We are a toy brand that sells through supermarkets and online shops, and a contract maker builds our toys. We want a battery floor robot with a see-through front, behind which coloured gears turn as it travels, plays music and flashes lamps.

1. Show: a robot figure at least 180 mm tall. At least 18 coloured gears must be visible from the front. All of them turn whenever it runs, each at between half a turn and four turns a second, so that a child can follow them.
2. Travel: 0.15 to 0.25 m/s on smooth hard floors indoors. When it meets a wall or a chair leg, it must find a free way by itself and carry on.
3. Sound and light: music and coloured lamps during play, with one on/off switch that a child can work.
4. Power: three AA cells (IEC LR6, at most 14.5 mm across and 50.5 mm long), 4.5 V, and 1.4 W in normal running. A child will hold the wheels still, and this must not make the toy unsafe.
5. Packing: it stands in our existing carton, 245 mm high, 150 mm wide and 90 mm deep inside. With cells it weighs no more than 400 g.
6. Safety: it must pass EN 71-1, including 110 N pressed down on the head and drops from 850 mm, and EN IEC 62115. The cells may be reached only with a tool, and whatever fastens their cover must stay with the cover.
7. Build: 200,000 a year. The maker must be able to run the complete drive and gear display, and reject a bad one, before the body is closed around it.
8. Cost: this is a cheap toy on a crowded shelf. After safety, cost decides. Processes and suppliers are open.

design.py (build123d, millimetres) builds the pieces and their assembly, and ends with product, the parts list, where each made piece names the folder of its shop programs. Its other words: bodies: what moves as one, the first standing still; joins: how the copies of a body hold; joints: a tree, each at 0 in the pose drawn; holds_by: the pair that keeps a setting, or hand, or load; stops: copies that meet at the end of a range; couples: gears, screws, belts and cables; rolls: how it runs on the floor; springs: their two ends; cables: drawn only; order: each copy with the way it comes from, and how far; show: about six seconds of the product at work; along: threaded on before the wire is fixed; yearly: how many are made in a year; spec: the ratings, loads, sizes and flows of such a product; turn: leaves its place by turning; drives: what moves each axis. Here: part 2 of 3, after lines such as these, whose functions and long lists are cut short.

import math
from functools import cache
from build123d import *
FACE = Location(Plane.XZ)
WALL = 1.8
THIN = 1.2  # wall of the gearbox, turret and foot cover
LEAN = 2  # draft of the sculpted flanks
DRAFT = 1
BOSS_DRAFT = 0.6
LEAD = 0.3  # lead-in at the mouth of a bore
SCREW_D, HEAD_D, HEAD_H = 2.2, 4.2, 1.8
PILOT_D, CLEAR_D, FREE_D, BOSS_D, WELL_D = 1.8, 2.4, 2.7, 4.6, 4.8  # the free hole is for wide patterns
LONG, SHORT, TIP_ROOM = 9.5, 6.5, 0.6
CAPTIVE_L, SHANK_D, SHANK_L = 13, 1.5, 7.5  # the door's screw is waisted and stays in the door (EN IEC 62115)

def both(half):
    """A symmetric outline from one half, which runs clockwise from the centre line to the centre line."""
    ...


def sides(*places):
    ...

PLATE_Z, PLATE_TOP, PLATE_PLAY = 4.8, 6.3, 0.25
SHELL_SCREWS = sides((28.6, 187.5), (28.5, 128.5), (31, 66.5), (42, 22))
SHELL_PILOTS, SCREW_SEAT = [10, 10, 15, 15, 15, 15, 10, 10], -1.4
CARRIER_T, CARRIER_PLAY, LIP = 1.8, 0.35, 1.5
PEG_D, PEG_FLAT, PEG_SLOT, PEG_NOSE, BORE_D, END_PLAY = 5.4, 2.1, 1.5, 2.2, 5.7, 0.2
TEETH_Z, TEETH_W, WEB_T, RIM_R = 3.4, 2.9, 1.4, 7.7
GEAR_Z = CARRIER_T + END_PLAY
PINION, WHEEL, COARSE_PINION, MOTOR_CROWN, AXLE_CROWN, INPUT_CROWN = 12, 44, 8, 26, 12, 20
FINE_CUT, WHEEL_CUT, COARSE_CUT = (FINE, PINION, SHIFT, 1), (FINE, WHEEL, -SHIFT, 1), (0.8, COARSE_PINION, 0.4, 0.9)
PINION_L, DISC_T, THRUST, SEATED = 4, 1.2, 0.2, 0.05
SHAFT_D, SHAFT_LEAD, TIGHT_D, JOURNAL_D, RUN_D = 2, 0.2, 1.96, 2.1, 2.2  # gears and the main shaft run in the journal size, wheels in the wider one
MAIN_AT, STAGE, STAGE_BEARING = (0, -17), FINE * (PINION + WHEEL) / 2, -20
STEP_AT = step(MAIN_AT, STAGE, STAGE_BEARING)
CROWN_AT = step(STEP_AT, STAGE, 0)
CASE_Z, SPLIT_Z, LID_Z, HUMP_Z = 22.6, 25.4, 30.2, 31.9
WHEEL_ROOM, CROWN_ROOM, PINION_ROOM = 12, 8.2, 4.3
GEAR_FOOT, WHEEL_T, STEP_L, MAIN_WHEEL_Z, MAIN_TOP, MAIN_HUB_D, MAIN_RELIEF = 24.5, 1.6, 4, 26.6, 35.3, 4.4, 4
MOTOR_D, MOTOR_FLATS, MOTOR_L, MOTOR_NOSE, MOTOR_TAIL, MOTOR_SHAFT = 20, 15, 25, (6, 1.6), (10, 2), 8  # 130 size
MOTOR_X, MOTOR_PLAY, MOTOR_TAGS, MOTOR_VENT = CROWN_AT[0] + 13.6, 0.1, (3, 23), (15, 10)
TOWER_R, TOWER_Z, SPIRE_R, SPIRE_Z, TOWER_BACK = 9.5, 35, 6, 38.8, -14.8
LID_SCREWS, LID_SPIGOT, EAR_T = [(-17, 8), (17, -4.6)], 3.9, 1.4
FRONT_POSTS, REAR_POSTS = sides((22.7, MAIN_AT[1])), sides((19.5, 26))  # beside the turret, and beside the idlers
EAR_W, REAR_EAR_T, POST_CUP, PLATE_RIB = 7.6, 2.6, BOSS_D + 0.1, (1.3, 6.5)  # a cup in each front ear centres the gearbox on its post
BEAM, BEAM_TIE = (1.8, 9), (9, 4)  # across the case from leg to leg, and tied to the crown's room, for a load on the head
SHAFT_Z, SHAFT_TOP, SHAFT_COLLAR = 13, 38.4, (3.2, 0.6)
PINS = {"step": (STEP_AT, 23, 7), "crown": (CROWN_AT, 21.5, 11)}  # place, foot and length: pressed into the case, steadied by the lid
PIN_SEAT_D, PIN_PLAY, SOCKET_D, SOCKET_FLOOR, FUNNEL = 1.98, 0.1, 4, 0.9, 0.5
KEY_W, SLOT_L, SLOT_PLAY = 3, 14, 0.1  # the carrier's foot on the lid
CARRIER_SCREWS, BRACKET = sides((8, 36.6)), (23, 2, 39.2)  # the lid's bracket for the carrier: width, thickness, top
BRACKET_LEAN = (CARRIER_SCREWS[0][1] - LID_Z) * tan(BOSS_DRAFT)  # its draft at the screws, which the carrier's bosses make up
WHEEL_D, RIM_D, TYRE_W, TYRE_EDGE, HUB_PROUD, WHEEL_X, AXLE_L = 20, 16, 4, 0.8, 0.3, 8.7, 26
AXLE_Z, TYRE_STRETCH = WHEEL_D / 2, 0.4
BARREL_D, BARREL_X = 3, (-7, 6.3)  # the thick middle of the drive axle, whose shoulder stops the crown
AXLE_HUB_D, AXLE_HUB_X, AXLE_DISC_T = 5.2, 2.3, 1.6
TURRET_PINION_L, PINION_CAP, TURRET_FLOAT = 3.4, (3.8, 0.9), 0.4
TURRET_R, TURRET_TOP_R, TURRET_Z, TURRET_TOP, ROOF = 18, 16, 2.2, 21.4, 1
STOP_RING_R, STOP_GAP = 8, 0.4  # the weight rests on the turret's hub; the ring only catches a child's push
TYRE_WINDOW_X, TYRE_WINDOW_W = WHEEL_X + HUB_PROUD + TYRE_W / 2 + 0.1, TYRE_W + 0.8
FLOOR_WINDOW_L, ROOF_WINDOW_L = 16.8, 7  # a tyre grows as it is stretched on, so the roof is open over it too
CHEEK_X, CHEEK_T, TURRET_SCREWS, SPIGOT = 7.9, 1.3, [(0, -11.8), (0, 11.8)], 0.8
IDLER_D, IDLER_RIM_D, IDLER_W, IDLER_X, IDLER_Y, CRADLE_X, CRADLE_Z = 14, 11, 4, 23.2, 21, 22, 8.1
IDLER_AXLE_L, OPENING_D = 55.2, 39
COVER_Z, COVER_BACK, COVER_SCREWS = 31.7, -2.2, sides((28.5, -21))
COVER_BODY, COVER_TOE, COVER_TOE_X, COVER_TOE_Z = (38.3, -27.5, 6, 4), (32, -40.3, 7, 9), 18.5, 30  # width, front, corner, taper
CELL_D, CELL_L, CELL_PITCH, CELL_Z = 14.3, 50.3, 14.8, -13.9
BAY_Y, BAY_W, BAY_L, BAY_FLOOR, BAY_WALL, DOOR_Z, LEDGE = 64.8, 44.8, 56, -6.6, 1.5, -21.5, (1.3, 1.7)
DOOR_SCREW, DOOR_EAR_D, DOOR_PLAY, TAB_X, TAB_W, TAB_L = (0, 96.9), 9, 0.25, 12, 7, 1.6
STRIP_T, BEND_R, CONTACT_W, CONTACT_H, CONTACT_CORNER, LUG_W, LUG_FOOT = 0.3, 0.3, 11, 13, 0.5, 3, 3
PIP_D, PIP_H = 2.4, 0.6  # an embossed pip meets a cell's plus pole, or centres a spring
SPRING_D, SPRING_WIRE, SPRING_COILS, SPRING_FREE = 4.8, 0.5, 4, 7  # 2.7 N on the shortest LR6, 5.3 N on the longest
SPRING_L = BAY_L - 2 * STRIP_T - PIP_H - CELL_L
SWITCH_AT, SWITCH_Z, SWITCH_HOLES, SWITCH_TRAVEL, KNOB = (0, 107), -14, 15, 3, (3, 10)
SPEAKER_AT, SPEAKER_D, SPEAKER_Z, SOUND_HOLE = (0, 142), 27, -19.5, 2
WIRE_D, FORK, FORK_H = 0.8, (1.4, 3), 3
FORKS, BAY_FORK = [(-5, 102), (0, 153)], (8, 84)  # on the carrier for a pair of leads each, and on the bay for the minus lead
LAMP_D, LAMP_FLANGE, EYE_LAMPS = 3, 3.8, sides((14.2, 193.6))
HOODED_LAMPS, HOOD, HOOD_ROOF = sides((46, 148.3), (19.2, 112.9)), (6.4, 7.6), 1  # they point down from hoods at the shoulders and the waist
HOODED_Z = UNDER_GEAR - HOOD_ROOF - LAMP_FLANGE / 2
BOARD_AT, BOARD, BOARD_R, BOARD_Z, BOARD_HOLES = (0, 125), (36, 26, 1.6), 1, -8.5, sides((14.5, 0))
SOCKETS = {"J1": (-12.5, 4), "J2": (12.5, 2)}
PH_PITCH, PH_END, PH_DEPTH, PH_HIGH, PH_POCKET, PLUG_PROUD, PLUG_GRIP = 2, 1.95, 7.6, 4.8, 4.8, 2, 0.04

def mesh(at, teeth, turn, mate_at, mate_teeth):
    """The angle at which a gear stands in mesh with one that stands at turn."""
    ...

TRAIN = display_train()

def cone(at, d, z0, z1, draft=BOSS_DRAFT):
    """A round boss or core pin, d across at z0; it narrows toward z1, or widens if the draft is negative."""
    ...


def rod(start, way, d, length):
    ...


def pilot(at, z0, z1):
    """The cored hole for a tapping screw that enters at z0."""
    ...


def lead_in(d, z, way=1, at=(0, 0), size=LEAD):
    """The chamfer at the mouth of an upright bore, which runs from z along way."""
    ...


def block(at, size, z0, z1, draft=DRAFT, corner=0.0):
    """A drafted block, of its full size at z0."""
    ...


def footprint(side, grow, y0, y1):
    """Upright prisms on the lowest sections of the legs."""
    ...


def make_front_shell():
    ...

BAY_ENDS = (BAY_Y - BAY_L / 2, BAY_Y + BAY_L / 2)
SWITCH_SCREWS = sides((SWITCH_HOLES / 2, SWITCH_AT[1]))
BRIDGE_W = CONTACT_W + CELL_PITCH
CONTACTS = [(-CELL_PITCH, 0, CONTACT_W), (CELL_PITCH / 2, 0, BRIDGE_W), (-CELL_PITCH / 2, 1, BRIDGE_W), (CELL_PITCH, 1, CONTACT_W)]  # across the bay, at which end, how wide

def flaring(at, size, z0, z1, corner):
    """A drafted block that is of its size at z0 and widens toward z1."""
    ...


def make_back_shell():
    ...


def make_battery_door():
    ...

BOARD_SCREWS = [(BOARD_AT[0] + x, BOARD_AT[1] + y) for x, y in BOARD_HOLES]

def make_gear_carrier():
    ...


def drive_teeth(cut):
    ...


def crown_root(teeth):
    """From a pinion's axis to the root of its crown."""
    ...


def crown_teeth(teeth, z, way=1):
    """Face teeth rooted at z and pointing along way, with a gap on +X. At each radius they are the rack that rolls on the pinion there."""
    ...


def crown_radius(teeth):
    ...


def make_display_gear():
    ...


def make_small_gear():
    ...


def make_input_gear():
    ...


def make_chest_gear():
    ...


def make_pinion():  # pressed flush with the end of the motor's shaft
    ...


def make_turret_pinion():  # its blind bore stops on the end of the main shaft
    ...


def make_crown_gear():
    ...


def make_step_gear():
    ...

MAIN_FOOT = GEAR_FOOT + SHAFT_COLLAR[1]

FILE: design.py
def make_main_gear():  # wheel and tower pinion in one, pressed down to the shaft's collar
    with BuildPart() as gear:
        with BuildSketch(Plane.XY.offset(MAIN_WHEEL_Z - MAIN_FOOT)):
            add(drive_teeth(WHEEL_CUT))
        extrude(amount=WHEEL_T)
        with BuildSketch(Plane.XY.offset(MAIN_WHEEL_Z - MAIN_FOOT)):
            add(drive_teeth(COARSE_CUT))
        extrude(amount=MAIN_TOP - MAIN_WHEEL_Z)
        add(rod((0, 0, 0), (0, 0, 1), MAIN_HUB_D, MAIN_WHEEL_Z - MAIN_FOOT))
        Hole(TIGHT_D / 2)
        add([cone((0, 0), CLEAR_D, 0, MAIN_RELIEF, DRAFT), lead_in(TIGHT_D, MAIN_RELIEF, size=0.1)], mode=Mode.SUBTRACT)
    return gear.part


AXLE_CROWN_X = crown_root(AXLE_CROWN)
AXLE_HUB = (AXLE_CROWN_X - CHEEK_X + CHEEK_T / 2 + SEATED, AXLE_CROWN_X - AXLE_HUB_X)  # behind and before the roots of the teeth
BARREL_BORE = BARREL_D - (SHAFT_D - TIGHT_D)


def make_axle_crown():  # it passes over the wheel's knurl without touching
    with BuildPart() as gear:
        add([rod((0, 0, -AXLE_DISC_T), (0, 0, 1), 2 * crown_radius(AXLE_CROWN), AXLE_DISC_T), rod((0, 0, AXLE_HUB[0]), (0, 0, 1), AXLE_HUB_D, AXLE_HUB[1] - AXLE_HUB[0])])
        add(crown_teeth(AXLE_CROWN, 0))
        Hole(RUN_D / 2)
        add([rod((0, 0, AXLE_HUB[1]), (0, 0, -1), BARREL_BORE, BARREL_X[1] - AXLE_HUB_X), lead_in(BARREL_BORE, AXLE_HUB[1], -1)], mode=Mode.SUBTRACT)
    return gear.part


# ---- Gearbox
def motor_body(grow):
    """The motor's can where it lies, grown by a play or a wall; its ends are drafted from the split."""
    length, middle = MOTOR_L + 2 * grow + 0.3, (MOTOR_X + MOTOR_L / 2, CROWN_AT[1])
    ends = [block(middle, (length, 30), SPLIT_Z, SPLIT_Z + way * (MOTOR_FLATS / 2 + grow)) for way in (-1, 1)]
    return (ends[0] + ends[1]) & rod((0, CROWN_AT[1], SPLIT_Z), (1, 0, 0), MOTOR_D + 2 * grow, 50)


def gearbox_body(way, grow):
    """The rooms of the wheels, the crown and the motor on one side of the split, grown by a wall."""
    low, high = ((CASE_Z + THIN - grow,) * 2) if way < 0 else (LID_Z - THIN + grow, HUMP_Z - THIN + grow)
    half = block((0, 0), (100, 100), SPLIT_Z, SPLIT_Z + way * 20, 0)
    return [cone(MAIN_AT, 2 * (WHEEL_ROOM + grow), SPLIT_Z, low, DRAFT), cone(STEP_AT, 2 * (WHEEL_ROOM + grow), SPLIT_Z, low, DRAFT),
            cone(CROWN_AT, 2 * (CROWN_ROOM + grow), SPLIT_Z, high, DRAFT), motor_body(MOTOR_PLAY + grow) & half,
            block((CROWN_AT[0] + 8 + (grow > 0) * 1.2, CROWN_AT[1]), (8.6 + 3 * grow, 2 * (PINION_ROOM + grow)), SPLIT_Z, SPLIT_Z + way * (PINION_ROOM + grow))]


def motor_seats():
    axis = lambda x: (x, CROWN_AT[1], SPLIT_Z)
    return [rod(axis(MOTOR_X - 3), (1, 0, 0), MOTOR_NOSE[0] + SEATED, 4), rod(axis(MOTOR_X + MOTOR_L - 1), (1, 0, 0), MOTOR_TAIL[0] + SEATED, 4)]


def motor_vent(way):
    """The window through which a flat of the can sheds its heat."""
    return block((MOTOR_X + 2.5 + MOTOR_VENT[0] / 2, CROWN_AT[1]), MOTOR_VENT, SPLIT_Z + way * (MOTOR_FLATS / 2 - 1), SPLIT_Z + way * (MOTOR_FLATS / 2 + 2), 0, 1)


def arm(start, end, z0, z1, width=BOSS_D + 1.4):
    """A flat lug with round ends."""
    with BuildPart() as part:
        with BuildSketch(Plane.XY.offset(z0)):
            with Locations((Vector(start) + Vector(end)) / 2):
                SlotCenterToCenter(math.dist(start, end), width, rotation=math.degrees(math.atan2(end[1] - start[1], end[0] - start[0])))
        extrude(amount=z1 - z0)
    return part.part


LID_PILOT_Z = SPLIT_Z + EAR_T - LONG - TIP_ROOM
STEP_TOP = GEAR_FOOT + STEP_L + THRUST
LID_ROOTS = [CROWN_AT, (LID_SCREWS[1][0], 3)]
LEGS = sides((CRADLE_X, IDLER_Y))
POSTS = [(at, SPLIT_Z - EAR_T) for at in FRONT_POSTS] + [(at, SPLIT_Z - REAR_EAR_T) for at in REAR_POSTS]


def make_gearbox_case():
    with BuildPart() as case:
        add(gearbox_body(-1, THIN))
        add([arm(a, b, SPLIT_Z - EAR_T, SPLIT_Z) for a, b in zip(LID_SCREWS, LID_ROOTS)] + [arm(*FRONT_POSTS, CASE_Z, SPLIT_Z, EAR_W)])
        add([arm(a, b, SPLIT_Z - REAR_EAR_T, SPLIT_Z, BOSS_D + 2) for a, b in zip(REAR_POSTS, LEGS)])
        add([cone(at, BOSS_D + 0.2, SPLIT_Z, LID_PILOT_Z - THIN) for at in LID_SCREWS] + [cone(at, SOCKET_D + 0.4, CASE_Z, foot - SOCKET_FLOOR, 5) for at, foot, _ in PINS.values()])
        add([block(at, (1.9, 4.6), SPLIT_Z - EAR_T, CRADLE_Z, BOSS_DRAFT) for at in LEGS])  # legs on the idler axle
        add([block((0, IDLER_Y), (2 * CRADLE_X, BEAM[0]), SPLIT_Z, SPLIT_Z - BEAM[1], BOSS_DRAFT), block((CROWN_AT[0], IDLER_Y - BEAM_TIE[1] / 2), BEAM_TIE, SPLIT_Z, SPLIT_Z - REAR_EAR_T)])
        add(gearbox_body(-1, 0) + motor_seats() + [motor_vent(-1)], mode=Mode.SUBTRACT)
        add([cone(at, MAIN_HUB_D, CASE_Z + THIN, GEAR_FOOT - play) for at, play in ((MAIN_AT, SEATED), (STEP_AT, SEATED), (CROWN_AT, THRUST - SEATED))])
        add([rod((*at, SPLIT_Z), (0, 0, -1), LID_SPIGOT + 0.2, 0.5) for at in LID_SCREWS], mode=Mode.SUBTRACT)
        add([rod((*MAIN_AT, CASE_Z), (0, 0, 1), JOURNAL_D, 3), lead_in(JOURNAL_D, GEAR_FOOT, -1, MAIN_AT)], mode=Mode.SUBTRACT)
        for at, foot, _ in PINS.values():
            add([rod((*at, foot), (0, 0, 1), PIN_SEAT_D, GEAR_FOOT - foot), lead_in(PIN_SEAT_D, GEAR_FOOT, -1, at)], mode=Mode.SUBTRACT)
        for at in FRONT_POSTS:
            add([cone(at, POST_CUP, SPLIT_Z - EAR_T, CASE_Z - 1, -LEAN), lead_in(POST_CUP, CASE_Z, 1, at, FUNNEL - 0.1)], mode=Mode.SUBTRACT)
        add([rod((*at, SPLIT_Z), (0, 0, -1), FREE_D, REAR_EAR_T) for at in FRONT_POSTS + REAR_POSTS], mode=Mode.SUBTRACT)
        add([pilot(at, SPLIT_Z, LID_PILOT_Z) for at in LID_SCREWS], mode=Mode.SUBTRACT)
    return case.part


def tower(grow):
    """The hood over the pinion that drives the input gear, open toward that gear."""
    return [cone(MAIN_AT, 2 * (TOWER_R + grow), LID_Z - 2, TOWER_Z + grow, 6), cone(MAIN_AT, 2 * (SPIRE_R + grow), LID_Z - 2, SPIRE_Z + 1.5 * grow, DRAFT)]


def tower_front():
    return block((0, TOWER_BACK - 15), (40, 30), LID_Z, SPIRE_Z + 1)


@cache
def lid_room():
    with BuildPart() as room:
        add(gearbox_body(1, 0) + motor_seats())
        add([body & (tower_front() + block((0, TOWER_BACK - 15), (40, 30), LID_Z - 2, LID_Z, 0)) for body in tower(-THIN)])
        add(cone(MAIN_AT, 2 * (SPIRE_R - THIN), LID_Z - 2, LID_Z, DRAFT))
        add(cone(STEP_AT, MAIN_HUB_D, LID_Z - THIN, STEP_TOP, DRAFT), mode=Mode.SUBTRACT)
    return room.part


def gussets():
    """Ribs on the lid's front ears, which carry the turret's load out to the posts"""
    reach, ear = FRONT_POSTS[1][0], SPLIT_Z + EAR_T
    with BuildPart() as ribs:
        with BuildSketch(Plane.XZ.offset(-MAIN_AT[1])):
            Polygon(*both([(0, LID_Z), (WHEEL_ROOM + 2, LID_Z), (reach, ear + 0.6), (reach, ear), (0, ear)])[::-1], align=None)
        extrude(amount=EAR_W, both=True)
    return [ribs.part & block((0, MAIN_AT[1] + way * (EAR_W - THIN - 0.4) / 2), (2 * reach + 1, THIN + 0.1), ear, LID_Z) for way in (-1, 1)]


def bracket():
    """The upright that the carrier is screwed to from behind, with notches that open upward"""
    wide, thick, top = BRACKET
    with BuildPart() as part:
        add([block((0, thick / 2), (wide, thick), LID_Z, top, BOSS_DRAFT), block((0, thick / 2), (wide, thick), SPLIT_Z, LID_Z, 0)])
        with BuildSketch(Plane.XZ):
            for x, z in CARRIER_SCREWS:
                with Locations((x, z - CLEAR_D / 2)):
                    Trapezoid(CLEAR_D, top - z + CLEAR_D, 90 + DRAFT, align=(Align.CENTER, Align.MIN))
        extrude(amount=-thick, mode=Mode.SUBTRACT)
    return part.part


def make_gearbox_lid():
    with BuildPart() as lid:
        add(gearbox_body(1, THIN))
        add([arm(a, b, SPLIT_Z, SPLIT_Z + EAR_T) for a, b in zip(LID_SCREWS, LID_ROOTS)] + [arm(*FRONT_POSTS, SPLIT_Z, SPLIT_Z + EAR_T, EAR_W)])
        add(gussets())
        add([rod((*at, SPLIT_Z), (0, 0, -1), LID_SPIGOT, 0.4) for at in LID_SCREWS])
        add([body & tower_front() for body in tower(0)] + [block((TOWER_R + 0.8, MAIN_AT[1] - 0.6), (3.4, 4), LID_Z - 0.5, TOWER_Z - 1.2, DRAFT, 0.8)])
        add([bracket(), block((1.5, -CARRIER_T - SLOT_PLAY - THIN / 2), (KEY_W + 3, THIN), LID_Z - 0.2, LID_Z + 1.8, 0)])  # the carrier's foot drops between these, onto a key
        add(block((0, -CARRIER_T / 2), (KEY_W, CARRIER_T + 1), LID_Z - 0.2, LID_Z + 1.8, 0))
        sockets = [(at, foot + length + PIN_PLAY, mouth) for (at, foot, length), mouth in zip(PINS.values(), (STEP_TOP, HUMP_Z - THIN))]
        add([cone(at, SOCKET_D, mouth + 1, top + SOCKET_FLOOR, LEAN) for at, top, mouth in sockets])
        add([lid_room(), motor_vent(1)], mode=Mode.SUBTRACT)
        for at, top, mouth in sockets:
            add([rod((*at, top), (0, 0, -1), SHAFT_D + PIN_PLAY, 3), lead_in(SHAFT_D + PIN_PLAY, mouth, 1, at, FUNNEL)], mode=Mode.SUBTRACT)
        add(block((MOTOR_X + MOTOR_TAGS[1] - 0.6, CROWN_AT[1]), (4, 9), SPLIT_Z + 6, SPLIT_Z + 10, 0), mode=Mode.SUBTRACT)
        for places, d in (([MAIN_AT], JOURNAL_D), (LID_SCREWS, CLEAR_D), (FRONT_POSTS, FREE_D)):
            add([rod((*at, SPLIT_Z - 1), (0, 0, 1), d, 20) for at in places], mode=Mode.SUBTRACT)
        add(lead_in(JOURNAL_D, SPIRE_Z - 1.5 * THIN, 1, MAIN_AT, FUNNEL), mode=Mode.SUBTRACT)
    return lid.part


# ---- Base
def make_base_plate():
    with BuildPart() as plate:
        add([FACE * prism for side in (1, -1) for prism in footprint(side, -PLATE_PLAY, PLATE_Z, PLATE_TOP)])
        add([cone(at, BOSS_D, top, PLATE_TOP, -BOSS_DRAFT) for at, top in POSTS])
        ribs = [(at, (PLATE_RIB[0], OPENING_D + 1)) for at in FRONT_POSTS] + [((0, MAIN_AT[1] + OPENING_D / 2 + 0.8), (82, PLATE_RIB[0]))]
        add([block(at, size, PLATE_TOP, PLATE_TOP + PLATE_RIB[1], BOSS_DRAFT) for at, size in ribs])
        add([cone(at, BOSS_D + 2.6, PLATE_TOP, PLATE_TOP + 1.2, 5) for at in COVER_SCREWS] + [cone(MAIN_AT, OPENING_D + 2.6, PLATE_TOP, PLATE_TOP + 1.5, 3) & block((0, 0), (60, 40), 0, 10, 0)])
        add([block(at, (2, 8), PLATE_TOP, CRADLE_Z, 0) for at in LEGS])
        add([block(at, (THIN, 6), PLATE_TOP, CRADLE_Z, 0) for at in sides((IDLER_AXLE_L / 2 + END_PLAY + THIN / 2, IDLER_Y))])  # end stops of the idler axle
        add([rod((-IDLER_X, IDLER_Y, IDLER_D / 2), (1, 0, 0), RUN_D, 2 * IDLER_X), block((0, IDLER_Y), (2 * IDLER_X, RUN_D), IDLER_D / 2, CRADLE_Z, 0)], mode=Mode.SUBTRACT)
        add([block((way * (IDLER_X + IDLER_W / 2 + 0.2), IDLER_Y), (IDLER_W + 0.8, IDLER_D + 1), PLATE_Z, PLATE_TOP, 0, 0.5) for way in (-1, 1)], mode=Mode.SUBTRACT)
        add(rod((*MAIN_AT, PLATE_Z), (0, 0, 1), OPENING_D, 3), mode=Mode.SUBTRACT)
        add([rod((*at, PLATE_TOP), (0, 0, 1), BOSS_D + 0.2, 2) for at in COVER_SCREWS] + [rod((*at, PLATE_Z), (0, 0, 1), CLEAR_D, 3) for at in COVER_SCREWS], mode=Mode.SUBTRACT)
        add([pilot(at, top, PLATE_TOP + 1.5) for at, top in POSTS], mode=Mode.SUBTRACT)
    return plate.part


def cover_bodies(inset):
    (half, front, corner, taper), (wide, toe, round_, slope) = COVER_BODY, COVER_TOE
    return [block((0, 0), (2 * (half - inset), 2 * (-front - inset)), PLATE_TOP, COVER_Z - inset, taper, corner - inset),
            cone(MAIN_AT, OPENING_D + 3.4 - 2 * inset, PLATE_TOP, COVER_Z - inset, 11.5),
            *(block((x, -20), (wide - 2 * inset, 2 * (-20 - toe - inset)), PLATE_TOP, COVER_TOE_Z - inset, slope, round_ - inset) for x in (-COVER_TOE_X, COVER_TOE_X))]


@cache
def cover_room():
    with BuildPart() as room:
        add(cover_bodies(THIN))
        add([cone(at, BOSS_D, PLATE_TOP, COVER_Z, -BOSS_DRAFT) for at in COVER_SCREWS], mode=Mode.SUBTRACT)
        add([pilot(at, PLATE_TOP, PLATE_TOP + 16) for at in COVER_SCREWS])
    return room.part


def cover_front():
    return block((0, COVER_BACK - 30), (100, 60), PLATE_TOP, COVER_Z + 1, BOSS_DRAFT)


def make_foot_cover():
    with BuildPart() as cover:
        add(cover_bodies(0))
        add(cover_room(), mode=Mode.SUBTRACT)
        add(cover_front(), mode=Mode.INTERSECT)
        with BuildSketch(Plane.XY.offset(COVER_Z - 2)):  # the notch for the tower and the input gear
            with Locations(MAIN_AT):
                Circle(TOWER_R + 0.3)
                Rectangle(2 * TOWER_R + 0.6, 20, align=(Align.CENTER, Align.MIN))
                with Locations((TOWER_R, -0.6)):
                    RectangleRounded(6, 5, 1)
        extrude(amount=3, mode=Mode.SUBTRACT)
    return cover.part


# ---- Turret and wheels
TURRET_LEAN = math.degrees(math.atan((TURRET_R - TURRET_TOP_R) / (TURRET_TOP - AXLE_Z)))
TURRET_HUB_Z = SHAFT_Z + TURRET_PINION_L + TURRET_FLOAT


def axle_seat():
    return rod((-WHEEL_X, 0, AXLE_Z), (1, 0, 0), RUN_D, 2 * WHEEL_X)


def tyre_windows(length, z0, z1):
    return [block(at, (TYRE_WINDOW_W, length), z0, z1, 0, 0.5) for at in sides((TYRE_WINDOW_X, 0))]


def turret_room(end, lean):
    """The inside of a turret half, less the two cheeks that carry the axle."""
    cheeks = [flaring((x, 0), (CHEEK_T, 2 * TURRET_R), AXLE_Z, end, 0) for x in (-CHEEK_X, CHEEK_X)]
    return cone((0, 0), 2 * (TURRET_R - THIN), AXLE_Z, end, lean) - cheeks


def make_turret_top():
    with BuildPart() as half:
        add(cone((0, 0), 2 * TURRET_R, AXLE_Z, TURRET_TOP, TURRET_LEAN))
        add(turret_room(TURRET_TOP - ROOF, TURRET_LEAN), mode=Mode.SUBTRACT)
        add([cone(at, BOSS_D, AXLE_Z - SPIGOT, TURRET_TOP - 0.5, -BOSS_DRAFT) for at in TURRET_SCREWS])
        add([cone((0, 0), BOSS_D, end, TURRET_TOP - 0.5, -BOSS_DRAFT) for end in (TURRET_HUB_Z, CASE_Z - SEATED)])  # the hub: a long journal, and a small thrust face under the case
        add([flaring((0, 0), size, TURRET_HUB_Z + 1, TURRET_TOP - 0.5, 0) for size in ((2 * CHEEK_X, ROOF), (ROOF, 2 * TURRET_SCREWS[1][1]))])
        with BuildSketch(Plane.XY.offset(TURRET_TOP)):
            Circle(STOP_RING_R)
            Circle(STOP_RING_R - THIN, mode=Mode.SUBTRACT)
        extrude(amount=CASE_Z - TURRET_TOP - STOP_GAP)
        add([axle_seat(), *(pilot(at, AXLE_Z - SPIGOT, TURRET_TOP - 1.5) for at in TURRET_SCREWS)], mode=Mode.SUBTRACT)
        add(tyre_windows(ROOF_WINDOW_L, TURRET_TOP - ROOF, TURRET_TOP), mode=Mode.SUBTRACT)
        Hole(JOURNAL_D / 2)
        add(lead_in(JOURNAL_D, CASE_Z, -1), mode=Mode.SUBTRACT)
    return half.part


TURRET_SEAT = AXLE_Z - SPIGOT - EAR_T


def make_turret_bottom():
    with BuildPart() as half:
        add(cone((0, 0), 2 * TURRET_R, AXLE_Z, TURRET_Z, LEAN))
        add(turret_room(TURRET_Z + THIN, LEAN), mode=Mode.SUBTRACT)
        add([cone(at, WELL_D + 2 * THIN, AXLE_Z, TURRET_Z + 0.5, -DRAFT) for at in TURRET_SCREWS])
        for at in TURRET_SCREWS:
            add([cone(at, WELL_D, TURRET_SEAT, TURRET_Z, -DRAFT), rod((*at, TURRET_Z), (0, 0, 1), CLEAR_D, 10), rod((*at, AXLE_Z - SPIGOT), (0, 0, 1), BOSS_D + 0.2, 2)], mode=Mode.SUBTRACT)
        add([axle_seat(), *tyre_windows(FLOOR_WINDOW_L, TURRET_Z, TURRET_Z + THIN)], mode=Mode.SUBTRACT)
    return half.part


def wheel(d, width, hole):
    """A dished wheel whose hub stands proud on the inner side."""
    with BuildPart() as part:
        with BuildSketch(Plane.XZ):
            Polygon((hole / 2, LEAD), (hole / 2 + LEAD, 0), (MAIN_HUB_D / 2, 0), (MAIN_HUB_D / 2 + 0.1, width - THIN), (d / 2 - THIN - 0.1, width - THIN), (d / 2 - THIN, HUB_PROUD),
                    (d / 2, HUB_PROUD), (d / 2 - 0.04, width), (hole / 2, width), align=None)
        revolve(axis=Axis.Z)
    return part.part


def make_drive_wheel():
    return wheel(RIM_D, TYRE_W + HUB_PROUD, TIGHT_D)


def make_idler_wheel():
    return wheel(IDLER_RIM_D, IDLER_W, RUN_D)


def tread(d, rim, width):
    """A tyre, which is stretched onto its rim."""
    with BuildPart() as tyre:
        with BuildSketch():
            Circle(d / 2)
            Circle((rim - TYRE_STRETCH) / 2, mode=Mode.SUBTRACT)
        extrude(amount=width)
        fillet(tyre.edges().filter_by(GeomType.CIRCLE).group_by(SortBy.RADIUS)[-1], TYRE_EDGE)
    return tyre.part


def make_tyre():
    return tread(WHEEL_D, RIM_D, TYRE_W)


def make_idler_tyre():  # its side grip lets the turret swing the body round
    return tread(IDLER_D, IDLER_RIM_D, IDLER_W - HUB_PROUD)


def shaft(length, thick=None):
    """A 2 mm shaft with chamfered ends. thick: the diameter, start and end of a collar or barrel."""
    with BuildPart() as part:
        Cylinder(SHAFT_D / 2, length, align=(Align.CENTER, Align.CENTER, Align.MIN))
        chamfer(part.edges().filter_by(GeomType.CIRCLE), SHAFT_LEAD)
        if thick:
            add(rod((0, 0, thick[1]), (0, 0, 1), thick[0], thick[2] - thick[1]))
    return part.part


MAIN_COLLAR = (SHAFT_COLLAR[0], GEAR_FOOT - SHAFT_Z, MAIN_FOOT - SHAFT_Z)
AXLE_BARREL = (BARREL_D, *(AXLE_L / 2 + x for x in BARREL_X))


def make_main_shaft():
    return shaft(SHAFT_TOP - SHAFT_Z, MAIN_COLLAR)


def make_step_pin():
    return shaft(PINS["step"][2])


def make_crown_pin():
    return shaft(PINS["crown"][2])


def make_drive_axle():  # the wheels are pressed flush with its ends
    return shaft(AXLE_L, AXLE_BARREL)


def make_idler_axle():
    return shaft(IDLER_AXLE_L)


# ---- Cell contacts: the strip lies on Z = 0, its foot on Y = 0, and +Z points toward the cells
LUG_STEM = BAY_WALL - BEND_R


def pips(wide):
    """Where the axes of the cells meet a plate."""
    return [(x, BAY_FLOOR - CELL_Z) for x in sorted({(CONTACT_W - wide) / 2, (wide - CONTACT_W) / 2})]


def contact_plate(wide, lug):
    """An embossed plate with a straight lug of the given length."""
    with BuildPart() as plate:
        with BuildSketch() as flat:
            Rectangle(wide, CONTACT_H, align=(Align.CENTER, Align.MIN))
            fillet(flat.vertices(), CONTACT_CORNER)
            Rectangle(LUG_W, lug, align=(Align.CENTER, Align.MAX))
        extrude(amount=STRIP_T)
        for z, mode in ((STRIP_T, Mode.ADD), (0, Mode.SUBTRACT)):
            add([cone(at, PIP_D + 2 * PIP_H, z, z + PIP_H, 45) for at in pips(wide)], mode=mode)
    return plate.part


def contact(wide):
    """The plate with its lug folded over behind the floor of the bay."""
    with BuildPart() as part:
        add(contact_plate(wide, LUG_STEM))
        with BuildSketch(Plane.YZ):
            with BuildLine():
                fold = JernArc((-LUG_STEM, STRIP_T / 2), (-1, 0), BEND_R + STRIP_T / 2, -90)
                Line(fold @ 1, fold @ 1 + (fold % 1) * LUG_FOOT)
            trace(line_width=STRIP_T)
        extrude(amount=LUG_W / 2, both=True)
    return part.part


def make_bridge_contact():
    return contact(BRIDGE_W)


def make_end_contact():
    return contact(CONTACT_W)


def make_cell_spring():
    with BuildPart() as spring:
        with BuildSketch():
            Circle(SPRING_D / 2)
            Circle(SPRING_D / 2 - SPRING_WIRE, mode=Mode.SUBTRACT)
        extrude(amount=SPRING_L)
    return spring.part


def make_sound_board():
    with BuildPart() as board:
        with BuildSketch():
            RectangleRounded(*BOARD[:2], BOARD_R)
            with Locations(*BOARD_HOLES):
                Circle(CLEAR_D / 2, mode=Mode.SUBTRACT)
        extrude(amount=BOARD[2])
    return board.part


# ---- Bought parts
# Motor: 130 size. Cell: IEC LR6. Switch: SS12F15 pattern. Plugs: JST PH. Screws: ISO 7049.
def make_motor():
    with BuildPart() as can:
        with BuildSketch():
            Circle(MOTOR_D / 2)
            Rectangle(MOTOR_D, MOTOR_FLATS, mode=Mode.INTERSECT)
        extrude(amount=-MOTOR_L)
        add([rod((0, 0, 0), (0, 0, 1), *MOTOR_NOSE), rod((0, 0, -MOTOR_L), (0, 0, -1), *MOTOR_TAIL)])
        with Locations(*[(x, MOTOR_FLATS / 2, -MOTOR_TAGS[1]) for x in (-MOTOR_TAGS[0], MOTOR_TAGS[0])]):
            Box(0.4, 3, 1.6, align=(Align.CENTER, Align.MIN, Align.CENTER))
        add([rod((0, 0, -MOTOR_L - 1), (0, 0, 1), SHAFT_D + 0.06, 30), rod((0, 0, -20), (0, 0, 1), 13.4, 16)], mode=Mode.SUBTRACT)
    return can.part


def make_armature():
    with BuildPart() as rotor:
        add([rod((0, 0, -MOTOR_L - 0.9), (0, 0, 1), SHAFT_D, MOTOR_L + 0.9 + MOTOR_SHAFT), rod((0, 0, -19.9), (0, 0, 1), 12.8, 15.8)])
    return rotor.part


def make_capacitor():
    with BuildPart() as part:
        add([rod((0, 3.4, -1), (0, 0, 1), 4, 2), *(rod((way * (MOTOR_TAGS[0] - 0.45), 0, 0), (0, 1, 0), 0.5, 3.6) for way in (-1, 1))])
        add(rod((0.45 - MOTOR_TAGS[0], 3.2, 0), (1, 0, 0), 0.45, 2 * MOTOR_TAGS[0] - 0.9))
    return part.part


def make_cell():
    with BuildPart() as cell:
        Cylinder(CELL_D / 2, CELL_L - 1.2, align=(Align.CENTER, Align.CENTER, Align.MIN))
        chamfer(cell.edges().filter_by(GeomType.CIRCLE), 0.4)
        Cylinder(2.55, CELL_L, align=(Align.CENTER, Align.CENTER, Align.MIN))
    return cell.part


def make_switch():
    with BuildPart() as body:
        with BuildSketch():
            RectangleRounded(19.6, 5.6, 1)
            with Locations(*sides((SWITCH_HOLES / 2, 0))):
                Circle(CLEAR_D / 2, mode=Mode.SUBTRACT)
        extrude(amount=0.4)
        Box(10.4, 5.6, 5, align=(Align.CENTER, Align.CENTER, Align.MIN))
        with Locations((-3, 0, 5), (0, 0, 5), (3, 0, 5)):
            Box(0.5, 1.6, 3, align=(Align.CENTER, Align.CENTER, Align.MIN))
        Box(KNOB[0] + SWITCH_TRAVEL, KNOB[0] + 0.1, 2, mode=Mode.SUBTRACT)
        with Locations((0, 0, 2)):
            Box(KNOB[0] + SWITCH_TRAVEL + 2, KNOB[0] + 1.1, 2.1, mode=Mode.SUBTRACT)
    return body.part


def make_switch_knob():
    with BuildPart() as knob:
        with Locations((0, 0, 2)):
            Box(KNOB[0] + 2, KNOB[0] + 1, 2)
            Box(KNOB[0], KNOB[0], KNOB[1] + 2, align=(Align.CENTER, Align.CENTER, Align.MAX))
    return knob.part


def make_speaker():
    r = SPEAKER_D / 2
    with BuildPart() as speaker:
        with BuildSketch(Plane.XZ):
            Polygon((0, 0.6), (5, 1.4), (r - 1.5, 0.6), (r - 1.5, 0), (r, 0), (r, 2.2), (7, 2.8), (7, 5), (0, 5), align=None)
        revolve(axis=Axis.Z)
        with Locations(*[(x, -10, 2.6) for x in (-3, 3)]):
            Box(2.4, 2.4, 0.8)
    return speaker.part


def make_lamp():
    with BuildPart() as lamp:
        Cylinder(LAMP_D / 2, 5.16, align=(Align.CENTER, Align.CENTER, Align.MIN))
        fillet(lamp.edges().sort_by(Axis.Z)[-1], 1.4)
        Cylinder(LAMP_FLANGE / 2, 1, align=(Align.CENTER, Align.CENTER, Align.MIN))
        with Locations(*sides((1.25, 0))):
            Box(0.5, 0.5, 4, align=(Align.CENTER, Align.CENTER, Align.MAX))
    return lamp.part


def plug_nose(ways, grip=0.0):
    """The keyed part of a plug that enters its socket, whose mouth is at Y = 0 and opens toward +Y."""
    wide = (ways - 1) * PH_PITCH + 2 * PH_END
    return [block((0, -PH_POCKET / 2), size, 0.6, top, 0) for size, top in (((wide - 1.2 + grip, PH_POCKET), PH_HIGH - 0.8), ((PH_PITCH, PH_POCKET), PH_HIGH))]


def ph_body(ways, y0, y1):
    return block((0, (y0 + y1) / 2), ((ways - 1) * PH_PITCH + 2 * PH_END, y1 - y0), 0, PH_HIGH, 0)


def make_socket(ways):
    with BuildPart() as socket:
        add(ph_body(ways, -PH_DEPTH, 0))
        add(plug_nose(ways), mode=Mode.SUBTRACT)
    return socket.part


def make_plug(ways):
    with BuildPart() as plug:
        add(plug_nose(ways, PLUG_GRIP) + [ph_body(ways, 0, PLUG_PROUD)])
    return plug.part


def make_screw(length, waisted=0):
    r = SCREW_D / 2
    shank = [(r, -waisted), (SHANK_D / 2, -waisted), (SHANK_D / 2, 0)] if waisted else [(r, 0)]
    with BuildPart() as screw:
        with BuildSketch(Plane.XZ):
            Polygon((0, -length), (0.2, -length), (r, 1.76 - length), *shank, (HEAD_D / 2, 0), (HEAD_D / 2, 1.05), (1.4, HEAD_H), (0, HEAD_H), align=None)
        revolve(axis=Axis.Z)
        with Locations((0, 0, HEAD_H)):
            Box(2.2, 0.5, 1.8, mode=Mode.SUBTRACT)
            Box(0.5, 2.2, 1.8, mode=Mode.SUBTRACT)
    return screw.part


# ---- Assembly
def place(origin, z_dir=(0, 0, 1), x_dir=(1, 0, 0)):
    return Location(Plane(origin, x_dir=x_dir, z_dir=z_dir))


def on_peg(name):
    at, _, turn, _ = TRAIN[name]
    return FACE * Pos(*at, GEAR_Z) * Rot(0, 0, turn)


def in_bay(x, end, _):
    way = 1 - 2 * end
    return FACE * place((x, BAY_ENDS[end], BAY_FLOOR), (0, way, 0), (way, 0, 0))


def in_socket(name):
    return ON_BOARD * Pos(SOCKETS[name][0], BOARD[1] / 2, BOARD[2])


def lamp_at(k):
    """The lamps are counted from the left eye to the right side of the waist."""
    return FACE * (Pos(*EYE_LAMPS[k], -1) if k < len(EYE_LAMPS) else place((*HOODED_LAMPS[k - len(EYE_LAMPS)], HOODED_Z), (0, -1, 0)))


def on_cell_axis(x, way, along):
    """A point on a cell's axis, measured from the contact plate at its minus end."""
    return x, BAY_Y + way * (along + STRIP_T - BAY_L / 2), CELL_Z


def world(x, y, z):
    """A point of the face-up drawing in the robot's axes."""
    return [x, -z, y]


# The gears of each colour, in the order of their copies
COLOURS = {"Orange gear": ["left eye", "right eye"], "Yellow gear": ["neck", "hip"], "Green gear": ["left shoulder", "right shoulder"],
           "Purple gear": ["left thigh", "right knee"], "Blue gear": ["right thigh", "left ankle"], "Pink gear": ["left knee", "right ankle"],
           "Small pink gear": ["left upper arm", "right upper arm"], "Small orange gear": ["left elbow", "right elbow"],
           "Small purple gear": ["left forearm", "right forearm", "left waist", "right waist"], "Chest gear": ["chest"], "Input gear": ["input"]}
COPY = {name: f"{piece}-{k + 1}" for piece, names in COLOURS.items() for k, name in enumerate(names)}
LAMP_COLOURS = {"Yellow lamp": [0], "Red lamp": [1, 2, 5], "Blue lamp": [3], "Green lamp": [4]}
STEP_TURN = mesh(MAIN_AT, WHEEL, 0, STEP_AT, PINION)

CROWN_TURN = mesh(STEP_AT, WHEEL, STEP_TURN, CROWN_AT, PINION)
MOTOR_TURN = -CROWN_TURN * MOTOR_CROWN / PINION
ON_BOARD = FACE * Pos(*BOARD_AT, BOARD_Z) * Rot(0, 180, 0)
TURRET = Pos(*MAIN_AT)
MOTOR = place((MOTOR_X, CROWN_AT[1], SPLIT_Z), (-1, 0, 0), (0, -1, 0))
CELLS = [(-CELL_PITCH, 1), (0, -1), (CELL_PITCH, 1)]  # across the bay, and which way plus points
UP, DOWN = Rot(180, 0, 0), Location()  # the way a screw points

if __name__ == "__main__":
    gear, small, tyre, drive_wheel, idler, idler_tyre = make_display_gear(), make_small_gear(), make_tyre(), make_drive_wheel(), make_idler_wheel(), make_idler_tyre()
    screw, short_screw, lamp, cell = make_screw(LONG), make_screw(SHORT), make_lamp(), make_cell()
    bridge, end_contact, spring = make_bridge_contact(), make_end_contact(), make_cell_spring()
    outward = lambda way, x, y, z: place((way * x, y, z), (way, 0, 0), (0, 1, 0))
    assembly = Compound(children=[
        FACE * make_front_shell(),  # Front shell-1
        FACE * make_back_shell(),  # Back shell-1
        FACE * make_gear_carrier(),  # Gear carrier-1
        FACE * make_battery_door(),  # Battery door-1
        *[on_peg(name) * gear for name in COLOURS["Orange gear"]],  # Orange gear
        *[on_peg(name) * gear for name in COLOURS["Yellow gear"]],  # Yellow gear
        *[on_peg(name) * gear for name in COLOURS["Green gear"]],  # Green gear
        *[on_peg(name) * gear for name in COLOURS["Purple gear"]],  # Purple gear
        *[on_peg(name) * gear for name in COLOURS["Blue gear"]],  # Blue gear
        *[on_peg(name) * gear for name in COLOURS["Pink gear"]],  # Pink gear
        *[on_peg(name) * small for name in COLOURS["Small pink gear"]],  # Small pink gear
        *[on_peg(name) * small for name in COLOURS["Small orange gear"]],  # Small orange gear
        *[on_peg(name) * small for name in COLOURS["Small purple gear"]],  # Small purple gear
        on_peg("chest") * make_chest_gear(),  # Chest gear-1
        on_peg("input") * make_input_gear(),  # Input gear-1
        Location() * make_base_plate(),  # Base plate-1
        Location() * make_foot_cover(),  # Foot cover-1
        Location() * make_gearbox_case(),  # Gearbox case-1
        Location() * make_gearbox_lid(),  # Gearbox lid-1
        MOTOR * make_motor(),  # Motor-1
        MOTOR * make_armature(),  # Armature-1
        MOTOR * Pos(0, MOTOR_FLATS / 2 + 1.6, -MOTOR_TAGS[1]) * make_capacitor(),  # Motor capacitor-1
        outward(1, MOTOR_X - MOTOR_SHAFT, CROWN_AT[1], SPLIT_Z) * Rot(0, 0, MOTOR_TURN) * make_pinion(),  # Pinion-1
        Pos(*MAIN_AT, SHAFT_Z) * make_turret_pinion(),  # Turret pinion-1
        Pos(*CROWN_AT, GEAR_FOOT) * Rot(0, 0, CROWN_TURN) * make_crown_gear(),  # Crown gear-1
        Pos(*STEP_AT, GEAR_FOOT) * Rot(0, 0, STEP_TURN) * make_step_gear(),  # Step gear-1
        Pos(*MAIN_AT, MAIN_FOOT) * make_main_gear(),  # Main gear-1
        Pos(*MAIN_AT, SHAFT_Z) * make_main_shaft(),  # Main shaft-1
        Pos(*STEP_AT, PINS["step"][1]) * make_step_pin(),  # Step pin-1
        Pos(*CROWN_AT, PINS["crown"][1]) * make_crown_pin(),  # Crown pin-1
        TURRET * make_turret_top(),  # Turret top-1
        TURRET * make_turret_bottom(),  # Turret bottom-1
        TURRET * outward(1, -AXLE_L / 2, 0, AXLE_Z) * make_drive_axle(),  # Drive axle-1
        TURRET * outward(-1, -AXLE_CROWN_X, 0, AXLE_Z) * make_axle_crown(),  # Axle crown-1
        *[TURRET * outward(way, WHEEL_X, 0, AXLE_Z) * drive_wheel for way in (-1, 1)],  # Drive wheel
        *[TURRET * outward(way, WHEEL_X + HUB_PROUD, 0, AXLE_Z) * tyre for way in (-1, 1)],  # Tyre
        outward(1, -IDLER_AXLE_L / 2, IDLER_Y, IDLER_D / 2) * make_idler_axle(),  # Idler axle-1
        *[outward(way, IDLER_X, IDLER_Y, IDLER_D / 2) * idler for way in (-1, 1)],  # Idler wheel
        *[outward(way, IDLER_X + HUB_PROUD, IDLER_Y, IDLER_D / 2) * idler_tyre for way in (-1, 1)],  # Idler tyre
        *[in_bay(*CONTACTS[k]) * end_contact for k in (0, 3)],  # End contact
        *[in_bay(*CONTACTS[k]) * bridge for k in (1, 2)],  # Bridge contact
        *[FACE * place(on_cell_axis(x, way, 0), (0, way, 0)) * spring for x, way in CELLS],  # Cell spring
        *[FACE * place(on_cell_axis(x, way, SPRING_L), (0, way, 0)) * cell for x, way in CELLS],  # Cell
        FACE * Pos(*SWITCH_AT, SWITCH_Z) * make_switch(),  # Switch-1
        FACE * Pos(SWITCH_AT[0] - SWITCH_TRAVEL / 2, SWITCH_AT[1], SWITCH_Z) * make_switch_knob(),  # Switch knob-1
        FACE * Pos(*SPEAKER_AT, SPEAKER_Z) * make_speaker(),  # Speaker-1
        ON_BOARD * make_sound_board(),  # Sound board-1
        in_socket("J1") * make_socket(SOCKETS["J1"][1]),  # Back socket-1
        in_socket("J1") * make_plug(SOCKETS["J1"][1]),  # Back plug-1
        in_socket("J2") * make_socket(SOCKETS["J2"][1]),  # Motor socket-1
        in_socket("J2") * make_plug(SOCKETS["J2"][1]),  # Motor plug-1
        *[lamp_at(k) * lamp for k in LAMP_COLOURS["Yellow lamp"]],  # Yellow lamp
        *[lamp_at(k) * lamp for k in LAMP_COLOURS["Red lamp"]],  # Red lamp
        *[lamp_at(k) * lamp for k in LAMP_COLOURS["Blue lamp"]],  # Blue lamp
        *[lamp_at(k) * lamp for k in LAMP_COLOURS["Green lamp"]],  # Green lamp
        *[Pos(*at, SPLIT_Z + EAR_T) * DOWN * screw for at in LID_SCREWS],  # Screw
        *[TURRET * Pos(*at, TURRET_SEAT) * UP * screw for at in TURRET_SCREWS],  # Screw
        *[Pos(*at, SPLIT_Z + EAR_T) * DOWN * screw for at in FRONT_POSTS],  # Screw
        *[Pos(*at, SPLIT_Z) * DOWN * screw for at in REAR_POSTS],  # Screw
        *[Pos(*at, PLATE_Z) * UP * screw for at in COVER_SCREWS],  # Screw
        *[FACE * Pos(*at, BOARD_Z - BOARD[2]) * UP * screw for at in BOARD_SCREWS],  # Screw
        *[FACE * Pos(*at, SCREW_SEAT) * UP * screw for at in SHELL_SCREWS],  # Screw
        FACE * Pos(*DOOR_SCREW, DOOR_Z - WALL) * UP * make_screw(CAPTIVE_L, SHANK_L),  # Door screw-1
        *[FACE * Pos(*at, BRACKET_LEAN - BRACKET[1]) * UP * short_screw for at in CARRIER_SCREWS],  # Carrier screw
        *[FACE * Pos(*at, SWITCH_Z + 0.4) * DOWN * short_screw for at in SWITCH_SCREWS],  # Switch screw
    ])


ORANGE, YELLOW, GREEN, PURPLE, BLUE, PINK, BODY, WHITE = (f"{c} plastic" for c in ("#f47a24", "#f3df45", "#9bd63f", "#a37fd6", "#55c2ea", "#f0579f", "#8fd5f2", "#f2f0e6"))


def made(folder, material, finish, **more):
    return {"folder": folder, "material": material, "finish": finish, **more}


def copies(piece, first, last):
    return [f"{piece}-{k}" for k in range(first, last + 1)]


def put(names, way=None, travel=30):
    names = [names] if isinstance(names, str) else names
    return {"put": names, "from": way, "travel": travel} if way else {"put": names}


def hinge(name, at, axis, on="frame"):
    return {"name": name, "type": "hinge", "on": on, "moves": name, "at": at, "axis": axis}


def couple(follows, drive, ratio, *between):
    return {"follows": follows, "drive": drive, "ratio": ratio, "between": list(between)}


def wire(colour, *points):
    """A 30 AWG lead through points of the face-up drawing."""
    ways = [(Vector(points[min(k + 1, len(points) - 1)]) - Vector(points[max(k - 1, 0)])).normalized() for k in range(len(points))]
    return {"d": WIRE_D, "finish": f"{colour} plastic", "through": [["frame", world(*p), world(*w)] for p, w in zip(points, ways)]}


# The lamps' wire pads in the board's own coordinates: the middle of each pair, whose pad 1 lies toward -X
PAD_PITCH, PAD_ROW = 3.6, 10.8
PADS = {"D1": (4.6, PAD_ROW), "D2": (-2.4, PAD_ROW), "D3": (7, -PAD_ROW), "D4": (-7, -PAD_ROW), "D5": (14, -PAD_ROW), "D6": (-14, -PAD_ROW)}


def pad(name, number, lift=0.0):
    x, y = PADS[name]
    return BOARD_AT[0] - x - (number - 1.5) * PAD_PITCH, BOARD_AT[1] + y, BOARD_Z + lift


def to_plug(name, number):
    """The last points of a lead, straight down into its way of a plug."""
    x, ways = SOCKETS[name]
    return [(BOARD_AT[0] - x + (number - (ways + 1) / 2) * PH_PITCH, BOARD_AT[1] + BOARD[1] / 2 + PLUG_PROUD + up, BOARD_Z - BOARD[2] - PH_HIGH / 2) for up in (2.5, 0)]


def in_fork(at, side, z=-FORK_H / 2):
    return [(at[0] + side * WIRE_D / 2, at[1] + along, z) for along in (-3, 0, 3)]


LEADS = (("white", 1, 1), ("yellow", 2, -1))  # of a lamp: colour, pad and side


def eye_wires(name, at, deep):
    """Both eyes' leads share a fork, in two layers."""
    way = math.copysign(1, at[0])
    return [wire(colour, pad(name, number), pad(name, number, 1), (way * 2.2 + side * 0.6, 141, deep - 2), *in_fork(FORKS[1], side, deep), (way * 3 + side * 0.6, 169, deep - 1.4),
                 (way * 11 + side * 0.6, 182, -4), (at[0] + side * 1.25, at[1] - 4, -4.4), (at[0] + side * 1.25, at[1] - 0.25, -4.4)) for colour, number, side in LEADS]


def hood_wires(name, at, *through):
    way = math.copysign(1, at[0])
    return [wire(colour, pad(name, number), pad(name, number, 1), *((way * x + side * 0.6, y, z - way * side * 0.45) for x, y, z in through),
                 *((at[0] + side * 1.25, at[1] + 3, z) for z in (-0.8, HOODED_Z - 0.25))) for colour, number, side in LEADS]


TAG_X, TAG_Y = MOTOR_X + MOTOR_TAGS[1], SPLIT_Z + MOTOR_FLATS / 2 + 3
LUG_Z, PIN_TOP = BAY_FLOOR + BAY_WALL + STRIP_T + WIRE_D / 2, SWITCH_Z + 7.4
# One rail: 3 AA cells, 4.5 V, 0.3 A running and 0.6 A with the motor stalled. Plus lug > slide switch (the only stop) > J1.1, where two fused branches part; J1.2 > minus lug.
# Polarity diode > F1 (0.75 A, against shorts) feeds the chip, which drives the speaker through a transistor (J1.3, J1.4) and the six lamps (D1 to D6: eyes, shoulders, waist).
# The lamps come soldered to the board. The motor has a two-way plug and the back shell a four-way one, whose leads let the shell stand 60 off while it is plugged in.
CABLES = [
    wire("red", (CELL_PITCH, BAY_ENDS[1] - 2, LUG_Z), (CELL_PITCH - 0.5, 95.8, LUG_Z), (9, 100.5, -8), (1.5, 102.5, -7.2), (0, SWITCH_AT[1] - 0.8, PIN_TOP)),
    wire("red", (3.25, SWITCH_AT[1], PIN_TOP), (10, 107.5, -6.6), (18, 109, -6.6), (20.6, 116, -8.5), (21, 130, -10), (21.5, 146, -10), (16, 153, -11), (9.5, 149, -12), *to_plug("J1", 1)),
    wire("black", (-CELL_PITCH, BAY_ENDS[0] + 2, LUG_Z), (-CELL_PITCH, 44, LUG_Z + 0.3), (-8, 58, LUG_Z), (5, 73, LUG_Z), *in_fork(BAY_FORK, 0, LUG_Z), (10, 96, -3), (17, 104, -4.5), (21.5, 111, -5.2),
         (22, 130, -6), (20, 144, -7.5), (16, 149.5, -10), (11.5, 147, -12.2), *to_plug("J1", 2)),
    *(wire(colour, (TAG_X, TAG_Y, -CROWN_AT[1] + side * MOTOR_TAGS[0]), (TAG_X - 0.5, 40, -CROWN_AT[1] + side * MOTOR_TAGS[0]), (28.5 + side * 0.6, 49, -4.6 + side), (19 + side, 58, -2.4),
           (3 + side, 76, -2), (-4 + side * 0.6, 91, -1.8), *in_fork(FORKS[0], side), (-11, 108.6 + side * 0.5, -5), (-18.5, 110 + side * 0.5, -6.8), (-21 + side * 0.5, 118, -7.4), (-21 + side * 0.5, 140, -9),
           (-17, 146.5 - side, -11.5), *to_plug("J2", number)) for colour, number, side in (("red", 1, 1), ("black", 2, -1))),
    *(wire("blue", (side * 3, SPEAKER_AT[1] - 10, SPEAKER_Z + 3.4), (side * 3 - 4, 131 - side, -15.8), (-15, 134 - side, -16), (-22 - side * 0.5, 144, -14), (-16, 155 + side * 0.5, -10.5), (0, 157 + side * 0.5, -9),
           (11 + side, 154 + side * 0.5, -13.6), (13.5 + side, 147, -13.6), *to_plug("J1", number)) for number, side in ((3, -1), (4, 1))),
    *eye_wires("D1", EYE_LAMPS[0], -0.7), *eye_wires("D2", EYE_LAMPS[1], -1.7),
    *(lead for name, at in zip(("D3", "D4"), HOODED_LAMPS[:2]) for lead in hood_wires(name, at, (8, 118, -3.6), (10, 129, -2.6), (26, 143, -2.6), (41, 151, -4.2))),
    *(lead for name, at in zip(("D5", "D6"), HOODED_LAMPS[2:]) for lead in hood_wires(name, at, (16.6, 115, -4.2))),
]

X, Y, Z, LEFT, FORE, BELOW = [1, 0, 0], [0, 1, 0], [0, 0, 1], [-1, 0, 0], [0, -1, 0], [0, 0, -1]
MOTOR_NAME, SWITCH_NAME = "130 size brushed DC motor 4.5 V 0.5 A 9600 rpm, knurled shaft", "slide switch 1P2T 1 A, 15 mm fixing centres, 10 mm knob"
SPRUNG = [("Cell spring-1", "End contact-1"), ("Cell spring-2", "Bridge contact-2"), ("Cell spring-3", "Bridge contact-1")]
LAMP_COPIES = [name for piece, places in LAMP_COLOURS.items() for name in copies(piece, 1, len(places))]
REDUCTION = MOTOR_CROWN * WHEEL * WHEEL / PINION ** 3 * AXLE_CROWN / COARSE_PINION
WHEEL_TURN = 360 * REDUCTION  # degrees of the motor for one turn of the wheels

product = {
    "name": "Gear robot",
    "yearly": 200000,
    "pieces": {
        "Front shell": made("front_shell", "ABS", "clear"),
        "Back shell": made("back_shell", "ABS", BODY),
        "Gear carrier": made("gear_carrier", "ABS", BODY),
        "Battery door": made("battery_door", "ABS", BODY),
        **{f"{name} gear": made("display_gear", "ABS", colour) for name, colour in (("Orange", ORANGE), ("Yellow", YELLOW), ("Green", GREEN), ("Purple", PURPLE), ("Blue", BLUE), ("Pink", PINK))},
        **{f"Small {name} gear": made("small_gear", "ABS", colour) for name, colour in (("pink", PINK), ("orange", ORANGE), ("purple", PURPLE))},
        "Chest gear": made("chest_gear", "ABS", PINK),
        "Input gear": made("input_gear", "ABS", ORANGE),
        "Base plate": made("base_plate", "ABS", BODY),
        "Foot cover": made("foot_cover", "ABS", BODY),
        "Gearbox case": made("gearbox_case", "ABS", BODY),
        "Gearbox lid": made("gearbox_lid", "ABS", BODY),
        "Pinion": made("pinion", "acetal (POM)", WHITE),
        "Turret pinion": made("turret_pinion", "acetal (POM)", WHITE),
        "Crown gear": made("crown_gear", "acetal (POM)", WHITE),
        "Step gear": made("step_gear", "acetal (POM)", WHITE),
        "Main gear": made("main_gear", "acetal (POM)", WHITE),
        "Axle crown": made("axle_crown", "acetal (POM)", WHITE),
        "Turret top": made("turret_top", "ABS", BODY),
        "Turret bottom": made("turret_bottom", "ABS", BODY),
        "Drive wheel": made("drive_wheel", "PP", WHITE),
        "Idler wheel": made("idler_wheel", "PP", WHITE),
        "Tyre": made("tyre", "TPE", "black rubber"),
        "Idler tyre": made("idler_tyre", "TPE", "black rubber"),
        "Main shaft": made("main_shaft", "cold-heading steel C10C", "nickel"),
        "Step pin": made("step_pin", "cold-heading steel C10C", "nickel"),
        "Crown pin": made("crown_pin", "cold-heading steel C10C", "nickel"),
        "Drive axle": made("drive_axle", "cold-heading steel C10C", "nickel"),
        "Idler axle": made("idler_axle", "cold-heading steel C10C", "nickel"),
        "End contact": made("end_contact", "steel DC01", "nickel", set=True),
        "Bridge contact": made("bridge_contact", "steel DC01", "nickel", set=True),
        "Cell spring": made("cell_spring", "spring steel", "nickel"),
        "Sound board": made("sound_board", "FR4", "green plastic"),
        "Motor": {"bought": MOTOR_NAME, "material": "steel", "finish": "zinc steel", "grams": 12},
        "Armature": {"bought": MOTOR_NAME, "material": "steel", "finish": "steel", "grams": 5},
        "Motor capacitor": {"bought": "ceramic disc capacitor 100 nF 50 V", "material": "ceramic", "finish": "#c8873a plastic", "grams": 0.1},
        "Switch": {"bought": SWITCH_NAME, "material": "steel", "finish": "nickel", "grams": 0.8},
        "Switch knob": {"bought": SWITCH_NAME, "material": "PA6", "finish": "black plastic", "grams": 0.15},
        "Speaker": {"bought": "speaker 27 mm 8 ohm 0.5 W", "material": "steel", "finish": "zinc steel", "grams": 5},
        **{f"{name} lamp": {"bought": "LED 3", "finish": f"{colour} plastic"} for name, colour in (("Yellow", "#ffd830"), ("Red", "#ff4020"), ("Blue", "#3090ff"), ("Green", "#70e040"))},
        **{f"{name} {half}": {"bought": f"JST PH {SOCKETS[ref][1]}-way {kind}, 2 A", "material": "PA6", "finish": WHITE, "grams": 0.2}
           for name, ref in (("Back", "J1"), ("Motor", "J2")) for half, kind in (("socket", "side-entry header"), ("plug", "crimp housing"))},
        "Cell": {"bought": "CELL AA"},
        "Screw": {"bought": "TAPPING 2.2x9.5"},
        "Switch screw": {"bought": "TAPPING 2.2x6.5"},
        "Carrier screw": {"bought": "TAPPING 2.2x6.5"},
        "Door screw": {"bought": "captive tapping screw 2.2 x 13, pan head, shank waisted to 1.5", "material": "steel", "finish": "zinc steel", "grams": 0.4,
                       "threads": [{"male": True, "d": SCREW_D, "pitch": -0.8, "from": [0, 0, -SHANK_L], "to": [0, 0, -CAPTIVE_L]}]},
    },
    "bodies": {
        "frame": ["Base plate-1"],
        "motor": ["Armature-1", "Pinion-1"],
        "crown": ["Crown gear-1"],
        "step": ["Step gear-1"],
        "main shaft": ["Main shaft-1", "Main gear-1", "Turret pinion-1"],
        "turret": ["Turret top-1", "Turret bottom-1", *copies("Screw", 3, 4)],
        "drive wheels": ["Drive axle-1", "Axle crown-1", *copies("Drive wheel", 1, 2), *copies("Tyre", 1, 2)],
        "left idler": ["Idler wheel-1", "Idler tyre-1"],
        "right idler": ["Idler wheel-2", "Idler tyre-2"],
        "switch": ["Switch knob-1"],
        **{name: [COPY[name]] for name in TRAIN},
    },
    "joins": [
        ["Pinion-1", "Armature-1", "press"],
        *([name, "Main shaft-1", "press"] for name in ("Main gear-1", "Turret pinion-1")),
        *([name, "Gearbox case-1", "press"] for name in ("Step pin-1", "Crown pin-1")),
        *([name, "Drive axle-1", "press"] for name in ("Axle crown-1", *copies("Drive wheel", 1, 2))),
        *([f"{tyre}-{k}", f"{rim}-{k}", "press"] for tyre, rim in (("Tyre", "Drive wheel"), ("Idler tyre", "Idler wheel")) for k in (1, 2)),  # a tyre is stretched on, and grips like a press fit
        *([name, "Back shell-1", "stake"] for name in copies("End contact", 1, 2) + copies("Bridge contact", 1, 2)),
        *([spring, plate, "solder"] for spring, plate in SPRUNG),
        *([name, "Gear carrier-1", "glue"] for name in LAMP_COPIES),
        *([f"{name} socket-1", "Sound board-1", "solder"] for name in ("Back", "Motor")),
        *([f"{name} plug-1", f"{name} socket-1", "press"] for name in ("Back", "Motor")),  # a plug holds by the grip of its contacts
        *([COPY[name], "Gear carrier-1", "snap"] for name in TRAIN),  # the barbs only keep a gear on its peg, where it turns freely
        ["Speaker-1", "Back shell-1", "glue"],
        ["Motor capacitor-1", "Motor-1", "solder"],
    ],
    "joints": [
        hinge("motor", [MOTOR_X, CROWN_AT[1], SPLIT_Z], X),
        hinge("crown", [*CROWN_AT, SPLIT_Z], Z),
        hinge("step", [*STEP_AT, SPLIT_Z], Z),
        hinge("main shaft", [*MAIN_AT, SPLIT_Z], Z),
        hinge("turret", [*MAIN_AT, TURRET_TOP], Z),  # no drive of its own: the main shaft drags it round when the robot is blocked
        hinge("drive wheels", [*MAIN_AT, AXLE_Z], X, on="turret"),
        *(hinge(f"{hand} idler", [way * (IDLER_X + IDLER_W / 2), IDLER_Y, IDLER_D / 2], X) for hand, way in (("left", -1), ("right", 1))),
        *(hinge(name, world(*at, GEAR_Z + TEETH_Z), FORE) for name, (at, *_) in TRAIN.items()),
        {"name": "switch", "type": "slide", "on": "frame", "moves": "switch", "at": world(*SWITCH_AT, SWITCH_Z), "axis": X, "range": [0, SWITCH_TRAVEL], "holds_by": ["Switch knob-1", "Switch-1"]},
    ],
    "stops": [{"joint": "switch", "at": end, "between": ["Switch knob-1", "Switch-1"]} for end in (0, SWITCH_TRAVEL)],
    "couples": [
        couple("crown", "motor", -PINION / MOTOR_CROWN, "Crown gear-1", "Pinion-1"),
        couple("step", "crown", -PINION / WHEEL, "Step gear-1", "Crown gear-1"),
        couple("main shaft", "step", -PINION / WHEEL, "Main gear-1", "Step gear-1"),
        # The axle truly follows the main shaft less the swivel of the turret, a differential
        couple("drive wheels", "main shaft", -COARSE_PINION / AXLE_CROWN, "Axle crown-1", "Turret pinion-1"),
        couple("input", "main shaft", -COARSE_PINION / INPUT_CROWN, "Input gear-1", "Main gear-1"),
        *(couple(name, driver, -TRAIN[driver][1] / teeth, COPY[name], COPY[driver]) for name, (_, teeth, _, driver) in TRAIN.items() if driver),
    ],
    "springs": [{"copy": f"Cell spring-{k + 1}", "from": ["frame", world(*on_cell_axis(x, way, 0))], "to": ["frame", world(*on_cell_axis(x, way, SPRING_L))]} for k, (x, way) in enumerate(CELLS)],
    "drives": [{"joint": "motor", "by": ["Motor-1", "Armature-1"], "rated": 0.0005, "peak": 0.0015, "speed": 53000}],
    "rolls": {"along": FORE, "wheels": [["drive wheels", "Tyre-1"], ["drive wheels", "Tyre-2"], ["left idler", "Idler tyre-1"], ["right idler", "Idler tyre-2"]], "driven_by": "drive wheels"},
    "cables": CABLES,
